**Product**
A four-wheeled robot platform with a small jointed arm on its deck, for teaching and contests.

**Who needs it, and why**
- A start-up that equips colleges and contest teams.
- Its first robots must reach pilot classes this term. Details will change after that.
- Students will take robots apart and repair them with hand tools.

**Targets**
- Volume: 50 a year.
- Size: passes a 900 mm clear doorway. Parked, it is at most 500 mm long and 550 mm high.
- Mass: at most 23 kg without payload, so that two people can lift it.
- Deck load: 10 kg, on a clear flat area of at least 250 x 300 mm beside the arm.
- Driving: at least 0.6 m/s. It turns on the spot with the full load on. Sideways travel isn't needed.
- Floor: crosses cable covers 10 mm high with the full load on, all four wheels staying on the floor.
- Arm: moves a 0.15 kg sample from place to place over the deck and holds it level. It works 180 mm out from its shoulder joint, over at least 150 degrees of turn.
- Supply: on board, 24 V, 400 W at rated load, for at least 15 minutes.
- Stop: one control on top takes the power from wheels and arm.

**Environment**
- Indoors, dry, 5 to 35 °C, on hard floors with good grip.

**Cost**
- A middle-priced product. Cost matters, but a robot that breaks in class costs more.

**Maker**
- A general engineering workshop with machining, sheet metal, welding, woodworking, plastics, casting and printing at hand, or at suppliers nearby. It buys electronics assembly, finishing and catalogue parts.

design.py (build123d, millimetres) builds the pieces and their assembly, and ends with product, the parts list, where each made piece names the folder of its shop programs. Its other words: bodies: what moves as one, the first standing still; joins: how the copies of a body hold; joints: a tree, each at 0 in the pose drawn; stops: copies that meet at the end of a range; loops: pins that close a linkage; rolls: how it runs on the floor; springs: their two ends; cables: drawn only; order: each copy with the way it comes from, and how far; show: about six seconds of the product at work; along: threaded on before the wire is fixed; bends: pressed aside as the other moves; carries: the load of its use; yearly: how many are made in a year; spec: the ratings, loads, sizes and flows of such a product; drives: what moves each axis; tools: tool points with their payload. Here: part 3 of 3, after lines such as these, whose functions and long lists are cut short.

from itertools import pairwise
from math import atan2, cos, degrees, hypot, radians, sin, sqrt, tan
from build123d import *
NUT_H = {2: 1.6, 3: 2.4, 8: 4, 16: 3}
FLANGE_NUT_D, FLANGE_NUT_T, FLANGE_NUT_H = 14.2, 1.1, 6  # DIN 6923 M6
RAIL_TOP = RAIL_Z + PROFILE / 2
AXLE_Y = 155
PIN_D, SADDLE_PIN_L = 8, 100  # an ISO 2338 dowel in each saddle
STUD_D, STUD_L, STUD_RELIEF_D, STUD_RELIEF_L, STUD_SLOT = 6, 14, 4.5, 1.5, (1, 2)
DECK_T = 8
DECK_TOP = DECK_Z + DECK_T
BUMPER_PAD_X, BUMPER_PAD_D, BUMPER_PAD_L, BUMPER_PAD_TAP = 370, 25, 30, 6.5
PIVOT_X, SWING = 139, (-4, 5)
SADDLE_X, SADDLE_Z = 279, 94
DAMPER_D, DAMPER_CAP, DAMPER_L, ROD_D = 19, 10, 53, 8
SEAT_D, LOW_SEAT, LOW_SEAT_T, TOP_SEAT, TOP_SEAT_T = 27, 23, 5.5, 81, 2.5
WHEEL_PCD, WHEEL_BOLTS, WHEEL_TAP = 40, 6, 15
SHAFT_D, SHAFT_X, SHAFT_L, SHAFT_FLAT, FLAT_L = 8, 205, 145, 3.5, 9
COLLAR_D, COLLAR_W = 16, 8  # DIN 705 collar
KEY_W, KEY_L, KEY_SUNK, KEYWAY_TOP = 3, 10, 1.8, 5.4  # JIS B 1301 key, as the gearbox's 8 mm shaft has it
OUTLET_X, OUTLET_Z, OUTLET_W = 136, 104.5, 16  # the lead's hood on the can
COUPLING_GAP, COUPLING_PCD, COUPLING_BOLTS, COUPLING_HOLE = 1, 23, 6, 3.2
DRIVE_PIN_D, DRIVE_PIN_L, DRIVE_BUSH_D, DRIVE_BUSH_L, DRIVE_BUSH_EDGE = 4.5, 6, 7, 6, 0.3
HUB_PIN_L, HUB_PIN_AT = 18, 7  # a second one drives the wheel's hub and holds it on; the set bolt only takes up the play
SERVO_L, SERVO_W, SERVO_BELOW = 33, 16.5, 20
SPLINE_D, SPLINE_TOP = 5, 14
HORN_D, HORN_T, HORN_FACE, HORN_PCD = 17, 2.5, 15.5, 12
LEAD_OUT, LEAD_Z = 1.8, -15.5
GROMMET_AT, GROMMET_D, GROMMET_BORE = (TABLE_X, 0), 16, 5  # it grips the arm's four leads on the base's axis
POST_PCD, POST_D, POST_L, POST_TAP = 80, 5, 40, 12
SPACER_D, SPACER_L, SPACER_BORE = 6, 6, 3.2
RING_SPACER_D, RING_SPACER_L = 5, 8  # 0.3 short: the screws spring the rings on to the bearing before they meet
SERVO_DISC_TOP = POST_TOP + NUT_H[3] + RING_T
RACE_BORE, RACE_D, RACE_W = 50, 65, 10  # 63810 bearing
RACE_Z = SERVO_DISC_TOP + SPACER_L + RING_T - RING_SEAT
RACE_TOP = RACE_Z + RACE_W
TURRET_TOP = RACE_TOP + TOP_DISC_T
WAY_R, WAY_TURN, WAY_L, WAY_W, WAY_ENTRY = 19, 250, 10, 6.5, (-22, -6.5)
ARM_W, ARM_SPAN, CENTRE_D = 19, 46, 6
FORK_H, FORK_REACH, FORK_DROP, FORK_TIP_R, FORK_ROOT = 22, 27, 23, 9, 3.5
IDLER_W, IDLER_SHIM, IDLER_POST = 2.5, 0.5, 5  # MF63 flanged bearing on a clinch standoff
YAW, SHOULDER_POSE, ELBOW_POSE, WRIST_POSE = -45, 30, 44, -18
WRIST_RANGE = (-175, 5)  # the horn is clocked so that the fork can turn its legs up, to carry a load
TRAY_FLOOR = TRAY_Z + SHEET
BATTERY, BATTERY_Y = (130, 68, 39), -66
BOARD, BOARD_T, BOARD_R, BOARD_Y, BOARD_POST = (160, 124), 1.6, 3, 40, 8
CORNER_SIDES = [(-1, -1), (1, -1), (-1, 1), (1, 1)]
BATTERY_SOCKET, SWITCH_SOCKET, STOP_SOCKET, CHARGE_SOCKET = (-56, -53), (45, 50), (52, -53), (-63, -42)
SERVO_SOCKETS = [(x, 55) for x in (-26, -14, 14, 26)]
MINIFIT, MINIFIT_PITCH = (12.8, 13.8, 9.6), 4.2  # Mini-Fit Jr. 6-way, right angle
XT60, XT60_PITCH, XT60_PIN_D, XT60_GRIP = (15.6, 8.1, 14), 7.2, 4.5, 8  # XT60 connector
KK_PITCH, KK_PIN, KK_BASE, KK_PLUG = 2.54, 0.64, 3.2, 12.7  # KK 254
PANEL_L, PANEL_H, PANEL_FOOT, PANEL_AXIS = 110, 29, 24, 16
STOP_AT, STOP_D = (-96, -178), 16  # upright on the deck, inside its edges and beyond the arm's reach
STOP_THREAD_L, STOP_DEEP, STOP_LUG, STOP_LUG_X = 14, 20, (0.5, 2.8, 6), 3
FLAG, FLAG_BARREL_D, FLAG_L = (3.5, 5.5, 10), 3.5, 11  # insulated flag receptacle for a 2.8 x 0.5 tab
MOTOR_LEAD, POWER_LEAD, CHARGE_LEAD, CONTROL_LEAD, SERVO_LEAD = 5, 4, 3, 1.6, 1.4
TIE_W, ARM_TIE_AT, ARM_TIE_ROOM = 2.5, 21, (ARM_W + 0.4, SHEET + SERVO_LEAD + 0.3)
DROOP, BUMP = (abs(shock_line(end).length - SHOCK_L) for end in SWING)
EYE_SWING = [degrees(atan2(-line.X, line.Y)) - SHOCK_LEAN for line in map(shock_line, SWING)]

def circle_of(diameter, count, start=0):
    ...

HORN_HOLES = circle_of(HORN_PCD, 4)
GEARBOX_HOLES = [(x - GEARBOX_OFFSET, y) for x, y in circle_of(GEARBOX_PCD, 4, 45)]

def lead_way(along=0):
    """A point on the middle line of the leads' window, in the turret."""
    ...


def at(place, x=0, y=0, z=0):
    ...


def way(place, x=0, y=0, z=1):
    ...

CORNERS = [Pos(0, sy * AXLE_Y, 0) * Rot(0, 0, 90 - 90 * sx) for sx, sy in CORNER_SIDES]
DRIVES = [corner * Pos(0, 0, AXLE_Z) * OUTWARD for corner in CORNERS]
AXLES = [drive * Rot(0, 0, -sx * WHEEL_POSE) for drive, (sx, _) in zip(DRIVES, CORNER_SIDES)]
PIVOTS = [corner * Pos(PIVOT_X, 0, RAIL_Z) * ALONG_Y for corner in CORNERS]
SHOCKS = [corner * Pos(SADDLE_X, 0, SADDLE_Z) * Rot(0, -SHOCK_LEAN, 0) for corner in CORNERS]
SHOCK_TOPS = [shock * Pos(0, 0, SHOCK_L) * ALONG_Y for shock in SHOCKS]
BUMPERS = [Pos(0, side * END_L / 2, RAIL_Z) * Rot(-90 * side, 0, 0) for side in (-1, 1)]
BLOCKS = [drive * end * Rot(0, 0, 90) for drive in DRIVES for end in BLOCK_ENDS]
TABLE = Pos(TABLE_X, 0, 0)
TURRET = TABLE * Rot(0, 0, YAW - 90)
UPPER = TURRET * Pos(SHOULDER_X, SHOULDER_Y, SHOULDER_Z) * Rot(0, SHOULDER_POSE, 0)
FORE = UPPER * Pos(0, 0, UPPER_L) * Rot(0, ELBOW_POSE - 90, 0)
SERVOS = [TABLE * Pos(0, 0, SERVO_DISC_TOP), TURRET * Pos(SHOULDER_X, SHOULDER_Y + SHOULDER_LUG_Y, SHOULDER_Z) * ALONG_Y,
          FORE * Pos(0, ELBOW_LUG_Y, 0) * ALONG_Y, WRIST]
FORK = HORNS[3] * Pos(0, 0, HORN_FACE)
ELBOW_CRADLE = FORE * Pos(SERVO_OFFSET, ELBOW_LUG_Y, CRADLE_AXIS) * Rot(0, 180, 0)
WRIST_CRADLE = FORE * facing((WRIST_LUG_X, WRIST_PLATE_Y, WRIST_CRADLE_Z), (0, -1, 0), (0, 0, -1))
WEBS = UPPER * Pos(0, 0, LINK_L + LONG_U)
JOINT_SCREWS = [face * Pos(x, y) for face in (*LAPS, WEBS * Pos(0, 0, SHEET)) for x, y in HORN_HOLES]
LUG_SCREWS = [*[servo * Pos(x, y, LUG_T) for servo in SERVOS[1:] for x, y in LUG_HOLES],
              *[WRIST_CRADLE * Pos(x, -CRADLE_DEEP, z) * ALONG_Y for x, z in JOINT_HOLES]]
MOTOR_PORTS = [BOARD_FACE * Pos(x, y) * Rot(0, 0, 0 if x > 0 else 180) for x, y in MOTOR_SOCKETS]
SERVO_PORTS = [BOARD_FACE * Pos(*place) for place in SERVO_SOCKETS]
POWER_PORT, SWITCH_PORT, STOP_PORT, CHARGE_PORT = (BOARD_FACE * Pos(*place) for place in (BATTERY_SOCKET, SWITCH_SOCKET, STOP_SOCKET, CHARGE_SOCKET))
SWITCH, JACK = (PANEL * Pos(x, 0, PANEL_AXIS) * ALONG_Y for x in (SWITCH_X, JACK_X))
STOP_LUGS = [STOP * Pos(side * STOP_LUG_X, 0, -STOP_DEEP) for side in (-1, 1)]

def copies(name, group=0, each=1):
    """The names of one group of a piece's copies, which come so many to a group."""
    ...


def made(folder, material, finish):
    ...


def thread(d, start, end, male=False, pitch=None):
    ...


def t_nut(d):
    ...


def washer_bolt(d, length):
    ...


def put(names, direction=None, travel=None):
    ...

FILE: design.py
def against(direction):
    return [-v for v in direction]


STEEL, BAR, SHEET_ALLOY, EXTRUDED = "structural steel S355", "aluminium 6061-T6", "aluminium 5052-H32", "aluminium 6063-T6"
RAIL_GREY, ARM_STEEL, OLIVE, LIME, VIOLET = "#70737d anodised", "#9c978e paint", "#8a8420 plastic", "#6fdc1e paint", "#7878dc paint"
WHITE, MAUVE, PINK, FOREST, CHARCOAL = "#f2f0f0 paint", "#7f768e anodised", "#e6d2e6 anodised", "#2f5524 anodised", "#363638 anodised"
BLACK = "blackened steel"
GEARMOTOR = "DC gear motor 24 V 60 W 3.5 A, spur gearbox 29:1, 104 rpm, 4.2 N m, keyed shaft, with Hall encoder"
SERVO = "metal-gear servo 33 x 16.5, 7.4 V, 0.6 N m continuous, 1.5 N m and 2 A at stall, 180 degrees, with potentiometer and amplifier"
DAMPER = "oil damper for a coil-over shock, 110 mm between eyes, 20 mm stroke, with polyurethane eye bushes and end buffers"
POLYURETHANE = {"material": "rubber", "finish": "black rubber"}
DAMPER_RUBBERS = ("Lower eye bush", "Upper eye bush", "Bump buffer", "Rebound ring")
TABLE_BEARING = "thin-section ball bearing 63810-2Z, 50 x 65 x 10"
IDLER_BEARING = "flanged ball bearing MF63-2Z, 3 x 6 x 2.5"

PIECES = {
    "Long rail": made("long_rail", EXTRUDED, RAIL_GREY),
    "End rail": made("end_rail", EXTRUDED, "#a4a6ab anodised"),
    "Deck": made("deck", "plywood", "#74d974 paint"),
    "Bumper bar": made("bumper_bar", BAR, RAIL_GREY),
    "Swing plate": made("swing_plate", STEEL, ARM_STEEL),
    "Outer leaf": made("outer_leaf", STEEL, ARM_STEEL),
    "Hanger": made("hanger", STEEL, ARM_STEEL),
    "Knuckle": made("knuckle", STEEL, ARM_STEEL),
    "Saddle": made("saddle", STEEL, ARM_STEEL),
    "Rail pin": {**made("rail_pin", "steel C45", "steel"), "threads": [thread(STUD_D, (0, 0, STUD_L), (0, 0, STUD_RELIEF_L), True)]},
    "Shock spring": made("shock_spring", "spring steel", "#4c4c9c paint"),
    "Shock sleeve": made("shock_sleeve", "brass C360", "brass"),
    "Motor bracket": made("motor_bracket", BAR, CHARCOAL),
    "Bearing block": made("bearing_block", BAR, RAIL_GREY),
    "Motor hub": made("motor_hub", "aluminium 7075-T6", "#4c4a4a anodised"),
    "Shaft flange": made("shaft_flange", "stainless steel 303", "stainless steel"),
    "Wheel shaft": made("wheel_shaft", "alloy steel 42CrMo4", "steel"),
    "Wheel hub": made("wheel_hub", "aluminium 7075-T6", "aluminium"),
    "Wheel core": made("wheel_core", "ABS", OLIVE),
    "Tyre": made("tyre", "rubber", OLIVE),
    "Base disc": made("base_disc", SHEET_ALLOY, WHITE),
    "Servo disc": made("servo_disc", SHEET_ALLOY, WHITE),
    "Bearing ring": made("bearing_ring", SHEET_ALLOY, WHITE),
    "Top disc": made("top_disc", SHEET_ALLOY, WHITE),
    "Turret hub": made("turret_hub", BAR, "aluminium"),
    "Drive dog": made("drive_dog", "brass C360", "brass"),
    "Servo cradle": made("servo_cradle", SHEET_ALLOY, FOREST),
    "Elbow cradle": made("elbow_cradle", SHEET_ALLOY, FOREST),
    "Long U bracket": made("long_u", SHEET_ALLOY, MAUVE),
    "Short U bracket": made("short_u", SHEET_ALLOY, MAUVE),
    "Link": made("link", SHEET_ALLOY, PINK),
    "Fork": made("fork", SHEET_ALLOY, MAUVE),
    "Tray": made("tray", SHEET_ALLOY, RAIL_GREY),
    "Switch panel": made("switch_panel", SHEET_ALLOY, RAIL_GREY),
    "Stop bracket": made("stop_bracket", SHEET_ALLOY, RAIL_GREY),
    "Battery strap": made("battery_strap", SHEET_ALLOY, RAIL_GREY),
    "Battery pad": made("battery_pad", "foam", "black foam"),
    "Controller board": made("controller_board", "FR4", "green"),

    "Gearmotor case": {"bought": GEARMOTOR, "material": "zinc", "finish": LIME, "grams": 1150,
                       "threads": [thread(5, (x, y, 0), (x, y, -12)) for x, y in GEARBOX_HOLES]},
    "Gearmotor shaft": {"bought": GEARMOTOR, "material": "steel", "finish": LIME, "grams": 20},
    "Damper body": {"bought": DAMPER, "material": "aluminium", "finish": VIOLET, "grams": 34,
                    "threads": [thread(DAMPER_D, (0, 0, LOW_SEAT - LOW_SEAT_T), (0, 0, DAMPER_L - 1), True, 1)]},
    "Damper rod": {"bought": DAMPER, "material": "steel", "finish": VIOLET, "grams": 36},
    **{name: {"bought": DAMPER, **POLYURETHANE} for name in DAMPER_RUBBERS},
    "Preload nut": {"bought": "spring seat nut M19 x 1 of the coil-over damper", "material": "aluminium", "finish": VIOLET,
                    "threads": [thread(DAMPER_D, (0, 0, 0), (0, 0, -LOW_SEAT_T), pitch=1)]},
    "Pivot bush": {"bought": "flanged dry-running polymer bush 8 x 10 x 9.5, bore E10 when pressed in", "material": "PA6-GF30", "finish": "dark grey plastic"},
    "Pin nut": t_nut(STUD_D),
    "Pin lock nut": {"bought": f"serrated flange nut DIN 6923, M{STUD_D}", "material": "steel", "finish": "zinc steel",
                     "threads": [thread(STUD_D, (0, 0, 0), (0, 0, FLANGE_NUT_H))]},
    "Saddle pin": {"bought": f"ISO2338 {PIN_D}x{SADDLE_PIN_L}"},
    "Axle bearing outer": {"bought": "BEARING 608", "finish": BLACK},
    "Axle bearing inner": {"bought": "BEARING 608"},
    "Collar": {"bought": "shaft collar DIN 705 A8", "material": "steel", "finish": "zinc steel",
               "threads": [thread(4, (COLLAR_D / 2, 0, COLLAR_W / 2), (SHAFT_D / 2, 0, COLLAR_W / 2))]},
    "Collar screw": {"bought": "ISO4026 M4x4"},
    "Cross pin": {"bought": "slotted spring pin DIN 1481, 3 x 14", "material": "spring steel", "finish": BLACK},
    "Hub pin": {"bought": f"slotted spring pin DIN 1481, 3 x {HUB_PIN_L}", "material": "spring steel", "finish": BLACK},
    "Key": {"bought": f"parallel key JIS B 1301, square ends, {KEY_W} x {KEY_W} x {KEY_L}", "material": "steel", "finish": "steel"},
    "Motor hub screw": {"bought": "ISO4026 M3x10"},
    "Coupling bush": {"bought": f"polyurethane bush 90 Shore A, {DRIVE_PIN_D} x {DRIVE_BUSH_D} x {DRIVE_BUSH_L}", **POLYURETHANE},
    "Coupling pin": {"bought": f"round threaded steel spacer M3, {DRIVE_PIN_D} x {DRIVE_PIN_L}", "material": "steel", "finish": "zinc steel",
                     "threads": [thread(3, (0, 0, 0), (0, 0, DRIVE_PIN_L))]},
    "Coupling bolt": {"bought": "ISO4017 M3x8"},
    "Wheel bolt": {"bought": "ISO4017 M4x16"},
    "Hub set bolt": {"bought": "ISO4017 M5x8"},
    "Gearbox bolt": washer_bolt(5, 16),
    "Plate bolt": {"bought": "ISO4017 M6x14"},
    "Frame screw": {"bought": "ISO4762 M6x30"},
    "Frame washer": {"bought": "small washer DIN 433, 6.4 x 11 x 1.6", "material": "steel", "finish": "zinc steel"},
    "Frame nut": t_nut(6),
    "Bumper pad": {"bought": f"rubber buffer {BUMPER_PAD_D} x {BUMPER_PAD_L}, 55 Shore A, with an M6 thread in its foot", "material": "rubber",
                   "finish": "black rubber", "threads": [thread(6, (0, 0, 0), (0, 0, BUMPER_PAD_TAP))]},
    "Bumper bolt": {"bought": "ISO4017 M6x16"},
    "Bumper screw": {"bought": "ISO4762 M6x16"},
    "Bumper nut": t_nut(6),
    "Deck screw": {"bought": "ISO4762 M4x10", "finish": BLACK},
    "Deck nut": t_nut(4),
    "Tray screw": {"bought": "ISO7380 M5x8", "finish": BLACK},
    "Tray nut": t_nut(5),
    "Grommet": {"bought": f"split strain-relief grommet, bore {GROMMET_BORE}, for a {GROMMET_D} mm hole in an {DECK_T} mm panel",
                "material": "rubber", "finish": "black rubber"},
    "Spacer": {"bought": f"brass spacer {SPACER_BORE} x {SPACER_D} x {SPACER_L}", "material": "brass", "finish": "brass"},
    "Ring spacer": {"bought": f"steel spacer {SPACER_BORE} x {RING_SPACER_D} x {RING_SPACER_L}", "material": "steel", "finish": "zinc steel"},
    "Post screw": {"bought": "ISO7045 M3x30"},
    "Post nut": {"bought": "ISO4032 M3"},
    "Post": {"bought": f"round steel pillar {POST_D} x {POST_L}, tapped M3 at both ends", "material": "steel", "finish": "zinc steel",
             "threads": [thread(3, (0, 0, 0), (0, 0, POST_TAP)), thread(3, (0, 0, POST_L), (0, 0, POST_L - POST_TAP))]},
    "Post bolt": washer_bolt(3, 20),
    "Table bearing outer": {"bought": TABLE_BEARING, "material": "steel", "finish": "#c9c08c paint", "grams": 45},
    "Table bearing inner": {"bought": TABLE_BEARING, "material": "steel", "finish": "steel", "grams": 27},
    "Cradle screw": {"bought": "ISO4762 M2.5x10", "finish": BLACK},
    "Servo case": {"bought": SERVO, "material": "PA6-GF30", "finish": "#62c8cc plastic", "grams": 36},
    "Servo output": {"bought": SERVO, "material": "brass", "finish": "brass", "grams": 4,
                     "threads": [thread(2.5, (0, 0, SPLINE_TOP), (0, 0, 8))]},
    "Servo horn": {"bought": "aluminium disc horn 17 mm, 25-tooth spline", "material": "aluminium", "finish": "#c8901e paint",
                   "threads": [thread(2, (x, y, HORN_FACE), (x, y, HORN_FACE - HORN_T)) for x, y in HORN_HOLES]},
    "Spline screw": {"bought": "ISO7045 M2.5x6", "finish": "brass"},
    "Horn screw": {"bought": "ISO7045 M2x4", "finish": BLACK},
    "Base servo screw": {"bought": "ISO7045 M2x4", "finish": BLACK},
    "Lug screw": {"bought": "ISO7045 M2x6", "finish": BLACK},
    "Joint screw": {"bought": "ISO7045 M2x5", "finish": BLACK},
    "Joint nut": {"bought": "ISO4032 M2", "finish": BLACK},
    "Idler post": {"bought": f"STANDOFF M3x{IDLER_POST}"},
    "Idler bearing inner": {"bought": IDLER_BEARING, "material": "steel", "finish": "steel"},
    "Idler bearing outer": {"bought": IDLER_BEARING, "material": "steel", "finish": "steel"},
    "Idler shim": {"bought": "shim ring 3 x 4 x 0.5", "material": "steel", "finish": "steel"},
    "Idler screw": {"bought": "ISO7045 M3x8"},
    "Battery": {"bought": "lithium-ion battery pack 7S2P 24 V (29.4 V full) 5 Ah 40 A, with protection board and thermistor",
                "finish": "#30343c plastic", "grams": 720},
    "Strap nut": {"bought": "CLINCH M4"},
    "Strap screw": {"bought": "ISO7045 M4x6"},
    "Board post": {"bought": f"STANDOFF M3x{BOARD_POST}"},
    "Board screw": {"bought": "ISO7045 M3x6"},
    "Motor socket": {"bought": "Mini-Fit Jr. 6-way right-angle header, 9 A", "material": "PA6", "finish": "black plastic", "grams": 3},
    "Motor plug": {"bought": "Mini-Fit Jr. 6-way latching plug, 9 A", "material": "PA6", "finish": "black plastic", "grams": 3},
    "Power socket": {"bought": "XT60 board connector, 30 A", "material": "PA6", "finish": "yellow plastic", "grams": 4},
    "Power plug": {"bought": "XT60 cable plug, 30 A", "material": "PA6", "finish": "yellow plastic", "grams": 4},
    "Servo socket": {"bought": "KK 254 3-way polarised header, 4 A", "material": "PA6", "finish": "white plastic", "grams": 0.5},
    "Servo plug": {"bought": "KK 254 3-way plug, 4 A", "material": "PA6", "finish": "white plastic", "grams": 0.5},
    "Stop socket": {"bought": "KK 254 2-way polarised header, 4 A", "material": "PA6", "finish": "white plastic", "grams": 0.4},
    "Stop plug": {"bought": "KK 254 2-way plug, 4 A", "material": "PA6", "finish": "white plastic", "grams": 0.4},
    "Switch socket": {"bought": "KK 254 2-way polarised header, 4 A", "material": "PA6", "finish": "white plastic", "grams": 0.4},
    "Switch plug": {"bought": "KK 254 2-way plug, 4 A", "material": "PA6", "finish": "white plastic", "grams": 0.4},
    "Charge socket": {"bought": "KK 254 4-way polarised header, 4 A", "material": "PA6", "finish": "white plastic", "grams": 0.6},
    "Charge plug": {"bought": "KK 254 4-way plug, 4 A", "material": "PA6", "finish": "white plastic", "grams": 0.6},
    "Lead clip": {"bought": "push-in stand-off clip for a 5 mm cable, 4.8 mm hole", "material": "PA6", "finish": "black plastic"},
    "Arm tie": {"bought": "cable tie 2.5 x 100", "material": "PA6", "finish": "#7f768e plastic", "flexible": True},

    "Stop button": {"bought": "latching emergency stop switch 16 mm, short body, 1 NC, 30 V DC 3 A", "finish": "red plastic", "grams": 14,
                    "threads": [thread(STOP_D, (0, 0, 0), (0, 0, -STOP_THREAD_L), True, 1)]},
    "Stop terminal": {"bought": "insulated flag terminal, crimp receptacle 2.8 x 0.5", "material": "brass", "finish": "yellow plastic", "grams": 0.4},
    "Stop button nut": {"bought": "panel nut M16 x 1", "material": "PA6", "finish": "black plastic",
                        "threads": [thread(STOP_D, (0, 0, 0), (0, 0, NUT_H[STOP_D]), pitch=1)]},
    "Main switch": {"bought": "snap-in rocker switch 28 x 11, 30 V DC 6 A", "material": "PA6", "finish": "black plastic", "grams": 8},
    "Charge jack": {"bought": "JACK 5.5x2.1"},
    "Jack nut": {"bought": "ISO4035 M8x1"},
}

X, Y, Z = (1, 0, 0), (0, 1, 0), (0, 0, 1)
NAMES = ["front left", "front right", "rear left", "rear right"]
ON_SWING_ARM = {"Swing plate": 1, "Outer leaf": 1, "Hanger": 1, "Knuckle": 1, "Saddle": 1, "Pivot bush": 2, "Saddle pin": 1, "Motor bracket": 1,
                "Gearmotor case": 1, "Gearbox bolt": 4, "Bearing block": 2, "Plate bolt": 8, "Axle bearing outer": 2, "Shock spring": 1}
ON_WHEEL = {"Gearmotor shaft": 1, "Key": 1, "Motor hub": 1, "Motor hub screw": 1, "Coupling bush": COUPLING_BOLTS, "Coupling pin": COUPLING_BOLTS,
            "Shaft flange": 1, "Cross pin": 1, "Coupling bolt": COUPLING_BOLTS, "Wheel shaft": 1, "Axle bearing inner": 2, "Collar": 2,
            "Collar screw": 2, "Wheel hub": 1, "Hub pin": 1, "Hub set bolt": 1, "Wheel bolt": WHEEL_BOLTS, "Wheel core": 1, "Tyre": 1}


def of_corner(k, counts):
    return [copy for name, each in counts.items() for copy in copies(name, k, each)]


def lug_joint(k):
    """The four screws and the four nuts of one of the cradles' joints."""
    return copies("Lug screw", k, 4), copies("Joint nut", len(JOINT_SCREWS) // 4 + k, 4)


def servo_side(k):
    screws, nuts = lug_joint(k - 1)
    return copies("Servo case", k) + screws + nuts


def horn_side(k):
    return copies("Servo output", k) + copies("Servo horn", k) + copies("Spline screw", k) + copies("Horn screw", k, 4)


def idler_side(k):
    return copies("Idler post", k) + copies("Idler bearing inner", k) + copies("Idler shim", k) + copies("Idler screw", k)


BODIES = {
    "frame": ["Long rail-1"],
    "turret": [*horn_side(0), "Drive dog-1", "Turret hub-1", "Table bearing inner-1", "Top disc-1", *copies("Cradle screw", 0, 4), "Servo cradle-1",
               *servo_side(1), *idler_side(0)],
    "upper arm": [*horn_side(1), *horn_side(2), "Long U bracket-1", "Short U bracket-1", "Arm tie-1", *copies("Link", 0, 4),
                  *copies("Joint screw", 0, 20), *copies("Joint nut", 0, 20), *copies("Idler bearing outer", 0, 2)],
    "forearm": ["Elbow cradle-1", "Servo cradle-2", *servo_side(2), *servo_side(3), *idler_side(1), *lug_joint(3)[0], *lug_joint(3)[1]],
    "fork": ["Fork-1", *horn_side(3)],
}
JOINS = [
    *[[f"Servo horn-{n}", f"Servo output-{n}", "press"] for n in range(1, 5)],
    ["Idler post-1", "Servo cradle-1", "press"], ["Idler post-2", "Elbow cradle-1", "press"],
    *[[copy, "Tray-1", "press"] for copy in copies("Board post", 0, 6) + copies("Strap nut", 0, 2)],
    ["Table bearing inner-1", "Turret hub-1", "press"],
    ["Idler bearing outer-1", "Link-3", "press"], ["Idler bearing outer-2", "Link-4", "press"],
    ["Battery pad-1", "Battery strap-1", "glue"], ["Main switch-1", "Switch panel-1", "snap"],
    *[[copy, "Tray-1", "snap"] for copy in copies("Lead clip", 0, 4)], ["Arm tie-1", "Long U bracket-1", "tie"],
    *[[copy, "Stop button-1", "press"] for copy in copies("Stop terminal", 0, 2)],
]
PORTS = {"Motor": 4, "Power": 1, "Servo": 4, "Switch": 1, "Stop": 1, "Charge": 1}
for port, count in PORTS.items():
    for socket, plug in zip(copies(f"{port} socket", 0, count), copies(f"{port} plug", 0, count)):
        JOINS += [[socket, "Controller board-1", "solder"], [plug, socket, "snap" if port == "Motor" else "press"]]

JOINTS = [
    {"name": "base", "type": "hinge", "on": "frame", "moves": "turret", "at": at(TABLE, z=RACE_Z + RACE_W / 2), "axis": Z, "range": [-90 - YAW, 90 - YAW]},
    {"name": "shoulder", "type": "hinge", "on": "turret", "moves": "upper arm", "at": at(UPPER), "axis": way(UPPER, *Y),
     "range": [-90 - SHOULDER_POSE, 90 - SHOULDER_POSE]},
    {"name": "elbow", "type": "hinge", "on": "upper arm", "moves": "forearm", "at": at(FORE), "axis": way(FORE, *Y), "range": [-90, 90]},
    {"name": "wrist", "type": "hinge", "on": "forearm", "moves": "fork", "at": at(FORK), "axis": way(FORK), "range": list(WRIST_RANGE)},
]
MOTORS = [{"joint": joint["name"], "by": [f"Servo case-{n}", f"Servo output-{n}"], "rated": 0.6, "peak": 1.5, "speed": 300, "brake": False}
          for n, joint in enumerate(JOINTS, 1)]
STOPS, LOOPS, SPRINGS, BENDS = [], [], [], []
for k, name in enumerate(NAMES):
    n, corner, shock, across = k + 1, CORNERS[k], SHOCKS[k], way(CORNERS[k], 0, -1, 0)
    arm, wheel, damper, rod = (f"{name} {body}" for body in ("swing arm", "wheel", "damper", "rod"))
    BODIES[arm], BODIES[wheel] = of_corner(k, ON_SWING_ARM), of_corner(k, ON_WHEEL)
    BODIES[damper] = [f"{piece}-{n}" for piece in ("Damper body", "Lower eye bush", "Bump buffer", "Rebound ring", "Preload nut")]
    BODIES[rod] = [f"{piece}-{n}" for piece in ("Damper rod", "Upper eye bush", "Shock sleeve")]
    JOINS += [[f"{a}-{n}", f"{b}-{n}", how] for a, b, how in (
        ("Swing plate", "Saddle", "weld"), ("Outer leaf", "Saddle", "weld"), ("Hanger", "Swing plate", "weld"), ("Knuckle", "Hanger", "weld"),
        ("Saddle pin", "Saddle", "press"), ("Cross pin", "Shaft flange", "press"), ("Cross pin", "Wheel shaft", "press"),
        ("Hub pin", "Wheel hub", "press"), ("Hub pin", "Wheel shaft", "press"), ("Shock sleeve", "Upper eye bush", "press"),
        ("Tyre", "Wheel core", "overmould"))]
    JOINS += [[bush, f"Knuckle-{n}", "press"] for bush in copies("Pivot bush", k, 2)]
    for bush, pin in zip(copies("Coupling bush", k, COUPLING_BOLTS), copies("Coupling pin", k, COUPLING_BOLTS)):
        JOINS += [[bush, f"Motor hub-{n}", "press"], [pin, bush, "press"]]
    JOINS += [[ring, block, "press"] for ring, block in zip(copies("Axle bearing outer", k, 2), copies("Bearing block", k, 2))]
    JOINTS += [
        {"name": f"{name} swing", "type": "hinge", "on": "frame", "moves": arm, "at": at(PIVOTS[k]), "axis": across, "range": list(SWING)},
        {"name": wheel, "type": "hinge", "on": arm, "moves": wheel, "at": at(DRIVES[k], z=SADDLE_X), "axis": X},
        # The damper's piston, once it has squeezed a buffer, ends the ranges of swing, eye and stroke alike.
        {"name": f"{name} shock eye", "type": "hinge", "on": arm, "moves": damper, "at": at(shock), "axis": across, "range": EYE_SWING},
        {"name": f"{name} shock stroke", "type": "slide", "on": damper, "moves": rod, "at": at(shock, z=DAMPER_L), "axis": way(shock), "range": [-BUMP, DROOP]},
    ]
    LOOPS.append({"between": [rod, "frame"], "at": at(SHOCK_TOPS[k]), "axis": across})
    STOPS += [{"joint": f"{name} swing", "at": end, "between": [f"Damper rod-{n}", f"Damper body-{n}"]} for end in SWING]
    BENDS += [[f"{buffer}-{n}", f"Damper rod-{n}"] for buffer in ("Bump buffer", "Rebound ring")]
    SPRINGS.append({"copy": f"Shock spring-{n}", "from": [damper, at(shock, z=LOW_SEAT)], "to": [rod, at(shock, z=TOP_SEAT)]})
    MOTORS.append({"joint": wheel, "by": [f"Gearmotor case-{n}", f"Gearmotor shaft-{n}"], "rated": 4.2, "peak": 7.8, "speed": 624, "brake": False})


# ---------------------------------------------------------------- order of assembly
def group(name, *steps):
    return {"group": name, "steps": list(steps)}


def corner_steps(k):
    """One corner: its welded arm, drive line, shock and wheel, each built aside."""
    n, out, side, radial, shock = k + 1, way(CORNERS[k], *X), way(CORNERS[k], *Y), way(AXLES[k], *X), way(SHOCKS[k])
    inward, bushes, collars = against(out), copies("Pivot bush", k, 2), copies("Collar", k, 2)
    blocks = [group(f"block {i}", put(f"Bearing block-{i}"), put([f"Axle bearing outer-{i}", f"Axle bearing inner-{i}"], way(BLOCKS[i - 1]), 30))
              for i in (2 * n - 1, 2 * n)]
    return [
        *blocks,
        group(f"flange {n}", put(f"Shaft flange-{n}"), put(copies("Coupling bolt", k, COUPLING_BOLTS), out, 25),
              put(copies("Coupling pin", k, COUPLING_BOLTS), inward, 10)),
        group(f"axle {n}", put(f"Wheel shaft-{n}"), put(collars[0], inward, 60), put(collars[1], out, 60), put(copies("Collar screw", k, 2), radial, 10),
              put(f"@block {2 * n - 1}", inward, 70), put(f"@block {2 * n}", out, 70), put(f"@flange {n}", inward, 20), put(f"Cross pin-{n}", radial, 20)),
        group(f"hub {n}", put(f"Motor hub-{n}"), put(copies("Coupling bush", k, COUPLING_BOLTS), out, 10)),
        group(f"drive {n}", put(f"Motor bracket-{n}"), put([f"Gearmotor case-{n}", f"Gearmotor shaft-{n}"], inward, 70),
              put(copies("Gearbox bolt", k, 4), out, 25), put(f"Key-{n}", radial, 5), put(f"@hub {n}", out, 20), put(f"Motor hub screw-{n}", radial, 20),
              put(f"@axle {n}", out, 25)),
        group(f"shock {n}", put([f"{piece}-{n}" for piece in ("Damper body", "Damper rod", *DAMPER_RUBBERS)]), put(f"Shock spring-{n}", against(shock), 95),
              put(f"Preload nut-{n}", against(shock), 35), put(f"Shock sleeve-{n}", side, 45)),
        group(f"weldment {n}", put(f"Swing plate-{n}"), put(f"Saddle-{n}", out, 20), put(f"Outer leaf-{n}", out, 20), put(f"Hanger-{n}", Z, 20),
              put(f"Knuckle-{n}", Z, 20)),
        group(f"corner {n}", put(f"@weldment {n}"), put(bushes[0], side, 15), put(bushes[1], against(side), 15), put(f"@drive {n}", against(Z), 40),
              put(copies("Plate bolt", k, 8), Z, 25), put(f"@shock {n}", shock, 25), put(f"Saddle pin-{n}", side, 110)),
        group(f"wheel {n}", put(f"Wheel core-{n}"), {"put": [f"Tyre-{n}"], "in_place": "poured"}, put(f"Wheel hub-{n}", inward, 15),
              put(copies("Wheel bolt", k, WHEEL_BOLTS), inward, 30)),
    ]


def rail_steps(r):
    """A long rail with its T-nuts and its two corners."""
    tray_nuts, frame_nuts = copies("Tray nut", r, 2), copies("Frame nut", r, 4)
    steps = [put(f"Long rail-{r + 1}")]
    for i, end in enumerate((against(X), X)):
        k = 2 * r + i
        steps += [put([tray_nuts[i], *copies("Tray nut", 4 + i)[:r]], end, 250), put(frame_nuts[i::2], end, 40),
                  *[put(nut, end, 180) for nut in (f"Pin nut-{2 * k + 1}", f"Bumper nut-{k + 1}", f"Pin nut-{2 * k + 2}")], put(f"@corner {k + 1}", against(Z), 40),
                  put(copies("Rail pin", k, 2), against(Y), 105), put(copies("Pin lock nut", k, 2), Y, 12)]
    return group(f"rail {r + 1}", *steps)


def bolted(joint, direction):
    """One of the cradles' joints: the nuts are held behind the sheet, from the cradle's open side, while the screws go in."""
    screws, nuts = lug_joint(joint)
    return [put(nuts, direction, 25), put(screws, way(LUG_SCREWS[4 * joint]), 8)]


def servo_steps(k, direction, travel):
    """A servo goes into its seat, is screwed down, and takes its horn."""
    n, out = k + 1, way(SERVOS[k])
    fixing = bolted(k - 1, direction) if k else [put(copies("Base servo screw", 0, 4), out, 15)]
    return [put([f"Servo case-{n}", f"Servo output-{n}"], direction, travel), *fixing,
            put(f"Servo horn-{n}", out, 10), put(f"Spline screw-{n}", out, 10)]


def screwed(joint):
    """The four screws and nuts of one lap joint of the arm."""
    out = way(JOINT_SCREWS[4 * joint])
    return [put(copies("Joint screw", joint, 4), out, 8), put(copies("Joint nut", joint, 4), against(out), 4)]


HORN_SIDE = way(UPPER, *Y)
IDLER_SIDE = against(HORN_SIDE)
ORDER = [
    *[step for k in range(len(CORNERS)) for step in corner_steps(k)], rail_steps(0), rail_steps(1),
    *[group(f"end {i + 1}", put(f"End rail-{i + 1}"), put(f"Deck nut-{i + 1}", against(Y), 60), put(f"Deck nut-{i + 3}", Y, 60)) for i in (0, 1)],
    *[group(f"bumper {i + 1}", put(f"Bumper bar-{i + 1}"), put(copies("Bumper pad", i, 2), way(b), 20),
            put(copies("Bumper bolt", i, 2), against(way(b)), 25)) for i, b in enumerate(BUMPERS)],
    group("board", put("Controller board-1"), put([copy for port, count in PORTS.items() for copy in copies(f"{port} socket", 0, count)], Z, 20)),
    group("strap", put("Battery strap-1"), put("Battery pad-1", against(Z), 50)),
    group("tray", put("Tray-1"), put(copies("Board post", 0, 6) + copies("Strap nut", 0, 2), against(Z), 15), put("@board", Z, 50),
          put(copies("Board screw", 0, 6), Z, 15), put("Battery-1", Z, 50), put("@strap", Z, 50), put(copies("Strap screw", 0, 2), Z, 15),
          put(copies("Lead clip", 0, 4), Z, 10)),
    group("panel", put("Switch panel-1"), put(["Main switch-1", "Charge jack-1"], Y, 40), put("Jack nut-1", against(Y), 40)),
    group("hub", put("Turret hub-1"), put(["Table bearing inner-1", "Table bearing outer-1"], Z, 15)),
    group("shoulder", put("Servo cradle-1"), put("Idler post-1", HORN_SIDE, 10)),
    *[group(f"idler {i}", put(f"Link-{i + 2}"), put([f"Idler bearing outer-{i}", f"Idler bearing inner-{i}"], IDLER_SIDE, 8)) for i in (1, 2)],
    group("upper arm", put("Long U bracket-1"), put("Short U bracket-1", way(UPPER), 10), *screwed(4),
          put("Link-1", IDLER_SIDE, 10), *screwed(0), put("Link-2", HORN_SIDE, 10), *screwed(1)),
    group("forearm", put("Elbow cradle-1"), put("Idler post-2", HORN_SIDE, 10), put("Servo cradle-2", way(FORE, *X), 10), *bolted(3, way(ELBOW_CRADLE)),
          *servo_steps(2, way(ELBOW_CRADLE), 25), *servo_steps(3, way(WRIST_CRADLE), 25),
          put("Fork-1", way(FORK), 10), put(copies("Horn screw", 3, 4), way(FORK), 8)),
    group("turntable", put("Servo disc-1"), *servo_steps(0, Z, 30), put(copies("Spacer", 0, 4), Z, 15), put("Bearing ring-1", Z, 20),
          put("@hub", Z, 20), put("Drive dog-1", Z, 10), put(copies("Horn screw", 0, 4), Z, 8),
          put(copies("Ring spacer", 0, 4), Z, 15), put("Bearing ring-2", Z, 10),
          put(copies("Post screw", 0, 4), Z, 35), put(copies("Post nut", 0, 4), against(Z), 15), put(copies("Post", 0, 4), against(Z), 12),
          put("Top disc-1", Z, 10), put("@shoulder", Z, 10), put(copies("Cradle screw", 0, 4), Z, 25), *servo_steps(1, Z, 25),
          put("@upper arm", HORN_SIDE, 6), put(copies("Horn screw", 1, 4), HORN_SIDE, 8),
          put("@idler 1", IDLER_SIDE, 10), *screwed(2), put("Idler shim-1", IDLER_SIDE, 5), put("Idler screw-1", IDLER_SIDE, 12),
          put("@forearm", IDLER_SIDE, 60), put(copies("Horn screw", 2, 4), HORN_SIDE, 8),
          put("@idler 2", IDLER_SIDE, 10), *screwed(3), put("Idler shim-2", IDLER_SIDE, 5), put("Idler screw-2", IDLER_SIDE, 12)),
    group("deck", put("Deck-1"), put("Grommet-1", Z, 15), put("Stop button-1", Z, 40), put("Stop bracket-1", against(Z), 25),
          put("Stop button nut-1", against(Z), 35), put(copies("Stop terminal", 0, 2), against(Z), 15),
          put("Base disc-1", Z, 10), put("@turntable", Z, 25), put(copies("Post bolt", 0, 4), against(Z), 25),
          {"put": ["Arm tie-1"], "in_place": "tied"}),
    put("@rail 1"), put("@end 1", Z, 20), put("@end 2", Z, 20), put(copies("Frame washer", 0, 8), Z, 15),
    put(copies("Frame screw", 0, 4), Z, 45), put("@rail 2", against(Z), 20), put(copies("Frame screw", 1, 4), Z, 45),
    *[step for k, axle in enumerate(AXLES) for step in (
        put(f"@wheel {k + 1}", way(axle), 35), put(f"Hub pin-{k + 1}", way(axle, *X), 25), put(f"Hub set bolt-{k + 1}", way(axle, *X), 15))],
    *[step for i, b in enumerate(BUMPERS) for step in (
        put(f"@bumper {i + 1}", way(b), 20), put(copies("Bumper screw", i, 2), way(b), 25))],
    put("@tray", Z, 60), put("@panel", Z, 20), put(copies("Tray screw", 0, 6), Z, 15),
    *[put(f"Motor plug-{k + 1}", way(port, *X), 10) for k, port in enumerate(MOTOR_PORTS)],
    put(["Power plug-1", *copies("Servo plug", 0, 4), "Switch plug-1", "Stop plug-1", "Charge plug-1"], Z, 15),
    put("@deck", Z, 30), put(copies("Deck screw", 0, 4), Z, 15),
]


# ---------------------------------------------------------------- cables
# The leads are laid with their plugs: the servos' pass the turntable's windows and the deck's 16 mm hole one by one.
# The arm's are then tied, and the grommet is closed round them. The order leaves the leads out
LOOM_HIGH, LOOM_LOW, LOOP, BATTERY_OUTLET_Y = RAIL_TOP + PANEL_AXIS, RAIL_TOP + 3, (100, -22), BATTERY_Y + 18
BATTERY_TOP, POWER_TOP, KK_TOP = TRAY_FLOOR + BATTERY[2], XT60[2] + XT60_GRIP, KK_BASE + KK_PLUG


def run(body, place, d, *corners):
    """The stations of a cable along a line of corners, which it rounds with a radius of four diameters."""
    points = [Vector(corner) for corner in corners]
    ways = [(b - a).normalized() for a, b in pairwise(points)]
    stations = [(points[0], ways[0])]
    for point, (a, b) in zip(points[1:], pairwise(ways)):
        back = 4 * d * tan(radians(a.get_angle(b) / 2))
        stations += [(point - a * back, a), (point + b * back, b)]
    return [[body, at(place, *point), way(place, *direction)] for point, direction in [*stations, (points[-1], ways[-1])]]


def cable(d, colour, *runs):
    return {"d": d, "finish": f"{colour} rubber", "through": [station for stations in runs for station in stations]}


def fixed_cable(d, colour, *corners):
    return cable(d, colour, run("frame", Pos(), d, *corners))


def down_into(place, top, level, x=0):
    """The last two corners of a lead that comes along at a level, and drops into an upright plug."""
    end = at(place, x, 0, top)
    return (end[0], end[1], level), end


def motor_cable(k):
    """From the hood on the can it rises in a free bow, which takes up the swing arm's travel, to its clip and its plug."""
    (sx, sy), d, plug = CORNER_SIDES[k], MOTOR_LEAD, at(MOTOR_PORTS[k], 10, 0, MINIFIT[2] / 2)
    x, hood = sx * OUTLET_X, sy * (AXLE_Y - OUTLET_W / 2)
    on_arm = run(f"{NAMES[k]} swing arm", Pos(), d, (x, hood, OUTLET_Z), (x, hood - sy * 4 * d, OUTLET_Z))
    x += sx * d
    return cable(d, "grey", on_arm, run("frame", Pos(), d, (x, plug[1], plug[2] - 4.2 * d), (x, plug[1], plug[2]), plug))


def servo_cable(k):
    """A flat three-wire lead. The forearm's two pass behind the webs in a bow, which is the elbow's slack, and run down the outside of the idler
    leg, past the shoulder's axis. The shoulder's crosses under that leg in the top disc's window. All three drop through the hub, turn with it
    round the base servo, and meet its lead in the grommet on the axis. A loop over the board lets the deck be lifted before it is unplugged."""
    d, aside = SERVO_LEAD, (k - 2) * 1.1 * SERVO_LEAD
    outlet, level, hole = Vector(-SERVO_W / 2 - LEAD_OUT, 0, LEAD_Z), LOOM_LOW + 2 * aside, lead_way((k - 2) * WAY_L / 4)
    drop = [(hole.X, hole.Y, SERVO_DISC_TOP - SERVO_BELOW - 8), (hole.X / 2, hole.Y / 2, DECK_TOP + 13)]
    if k == 0:
        runs = [run("frame", SERVOS[k], d, outlet, *[outlet + step for step in ((-6, 0, 0), (-6, 0, -11), (1, 0, -15))])]
    elif k == 1:
        start, lying = Vector(at(TURRET.inverse() * SERVOS[k], *outlet)), RACE_TOP + d
        runs = [run("turret", TURRET, d, start, start - (7, 0, 0), (WAY_ENTRY[0] - 1, WAY_ENTRY[1] - 1, lying), (hole.X, hole.Y, lying), *drop)]
    else:
        exits = [(-5, 0, 0), (-8, 3, 0)] if k == 2 else [(-6, 0, 0), (-6, 0, -15), (8, 0, -36), (8, 0, -42)]
        apart, bow, leg = (k - 2.5) * 1.2 * d, -ARM_W - 2, -(ARM_SPAN + d) / 2 - 0.1
        fold = [(-2, -6, 16), (bow, -6, 10), (bow, leg - 3, -1), (0, leg, 8 - ARM_TIE_AT), (0, leg, -4 - ARM_TIE_AT), (0, leg - 6, -12 - ARM_TIE_AT),
                (0, leg - 6, -16 - ARM_TIE_AT)]
        runs = [run("forearm", SERVOS[k], d, outlet, *[outlet + step for step in exits]),
                run("upper arm", WEBS, d, *[(a + apart, b, c + apart * (i < 4)) for i, (a, b, c) in enumerate(fold)]),
                run("turret", TURRET, d, (hole.X, hole.Y, TURRET_TOP), *drop)]
    x, y, _ = Vector(GROMMET_AT) + Vector(circle_of(1.6 * d, 4, 270)[k - 1])
    loop = [(x, y, DECK_TOP + 2), (x, y, level), (LOOP[0] + aside, y, level), (LOOP[0] + aside, LOOP[1], level), (SERVO_SOCKETS[k][0], LOOP[1], level)]
    runs.append(run("frame", Pos(), d, *loop, *down_into(SERVO_PORTS[k], KK_TOP, level)))
    return cable(d, "grey", *runs)


CABLES = [*[motor_cable(k) for k in range(len(CORNERS))], *[servo_cable(k) for k in range(len(SERVOS))],
          fixed_cable(CHARGE_LEAD, "black", at(JACK, z=-13), at(JACK, z=-90), *down_into(CHARGE_PORT, KK_TOP, LOOM_HIGH))]
for side, colour, flag in zip((-1, 1), ("black", "red"), STOP_LUGS):
    pin, over_pack, lug = side * XT60_PITCH / 2, BATTERY_TOP + 4.2 * POWER_LEAD, at(flag, 0, FLAG_L, FLAG_BARREL_D / 2 - FLAG[2])
    across, end = BATTERY_Y - 20 - side * CONTROL_LEAD, side * KK_PITCH / 2
    CABLES += [
        fixed_cable(POWER_LEAD, colour, *[(BATTERY_SOCKET[0] + pin, BATTERY_OUTLET_Y, z) for z in (BATTERY_TOP, over_pack)],
                    *down_into(POWER_PORT, POWER_TOP, over_pack, pin)),
        fixed_cable(CONTROL_LEAD, "red", at(SWITCH, 5 * side, 0, -27), at(SWITCH, 5 * side, 0, -60), *down_into(SWITCH_PORT, KK_TOP, LOOM_HIGH, end)),
        # The stop button's leads go round a corner over the pack, which lets the deck be lifted.
        fixed_cable(CONTROL_LEAD, "yellow", lug, (lug[0], across, lug[2]), (STOP_SOCKET[0] + end, across, lug[2]), *down_into(STOP_PORT, KK_TOP, lug[2], end)),
    ]

product = {
    "name": "Four-wheel sprung chassis with a servo arm",
    "yearly": 50,
    "pieces": PIECES,
    "bodies": BODIES,
    "joins": JOINS,
    "joints": JOINTS,
    "stops": STOPS,
    "loops": LOOPS,
    "springs": SPRINGS,
    "bends": BENDS,
    "drives": MOTORS,
    "rolls": {"along": [0, -1, 0], "wheels": [[f"{name} wheel", f"Tyre-{k + 1}"] for k, name in enumerate(NAMES)]},
    "tools": [{"on": "Fork-1", "at": at(FORK, FORK_DROP, 0, FORK_REACH), "payload_kg": 0.15}],
    "carries": [{"on": ["Deck-1"], "newtons": 100}],
    # Rails; "24 V" is the 7S pack's 21 to 29.4 V, and the capacitors on these rails are 50 V parts:
    #   +24V     the pack, 40 A, through two 4 mm2 leads, Power plug (30 A) and the 30 A fuse.
    #            The pack is charged at 2 A from the jack: a two-core lead, Charge plug, a 3 A fuse and a diode on the board.
    #   VLOGIC   24 V, 1 A, from +24V through a 1.5 A fuse and the main switch (two 0.5 mm2 leads, Switch plug), for the logic's converter.
    #   VSAFE    24 V, 0.7 A, from VLOGIC through the stop button (two 0.5 mm2 leads, Stop plug), for the precharge and the three relays' coils.
    #   VDRIVE   24 V, 17 A at rated load and 29 A with every drive at its peak, from +24V through the 30 A relay K1.
    #            VSAFE first charges its 1320 uF through a 0.1 A resettable fuse, a MOSFET that GP6 turns on for half a second, and 47 ohms.
    #            A 5 kW suppressor holds it under 40 V when a full pack refuses braking current.
    #   VSERVO   2 x 7.4 V, 5 A, from VDRIVE by two LM22678 converters, each for two servos of 2 A at stall; GP11 enables them 50 ms after the relays.
    #   +5V      1 A, from VLOGIC by an R-78C, for the Pico W and its radio; +3V3, 0.8 A, from +5V, for the encoders and the current sensing.
    # Wheel motors 1 to 4: a 10 A DRV8873 bridge each, limited to 6.5 A, on a PWM channel of its own (GP2, GP12, GP20, GP19);
    #   their Hall encoders go to two inputs of the Pico each. One six-core lead a motor (2 x 0.75 and 4 x 0.14 mm2), Motor plug-1 to -4, 9 A.
    #   Each runs through a changeover contact of the 8 A relays K2 and K3, which at rest parts it from its bridge and shorts it through 1.5 ohms.
    # Servos 1 to 4: a pulse output of the Pico each, through 330 ohms; amplifier and potentiometer are in the servo.
    #   One three-wire lead each, Servo plug-1 to -4, 4 A.
    # The stop button, the main switch or a loss of supply drops all three relays: wheels and servos lose power, and the shorted motors brake.
    #   The Pico reads VSAFE and VDRIVE. Only on a new command it precharges VDRIVE, and if that comes up, GP11 pulls the relays in and wakes
    #   bridges and converters. Until then, and once disarmed, nothing feeds VDRIVE.
    #   There is no holding brake and no fan.
    "cables": CABLES,
    "order": ORDER,
    "show": [
        {"move": {"roll": 300, "base": -35, "wrist": -162}, "seconds": 1.2},
        {"move": {"shoulder": 55, "elbow": 5}, "seconds": 0.9},
        {"move": {"shoulder": -15, "elbow": 75}, "seconds": 1},
        {"move": {"base": 100}, "seconds": 0.9},
        {"move": {"shoulder": 55, "elbow": 5}, "seconds": 1},
        {"move": {"shoulder": 20, "elbow": 0}, "seconds": 0.5},
        {"move": {"roll": 0, "base": 0, "shoulder": 0, "wrist": 0}, "seconds": 1.2},
    ],
    "spec": {"size": [788, 480, 472], "grams": 21600, "volts": 24, "watts": 400},
}
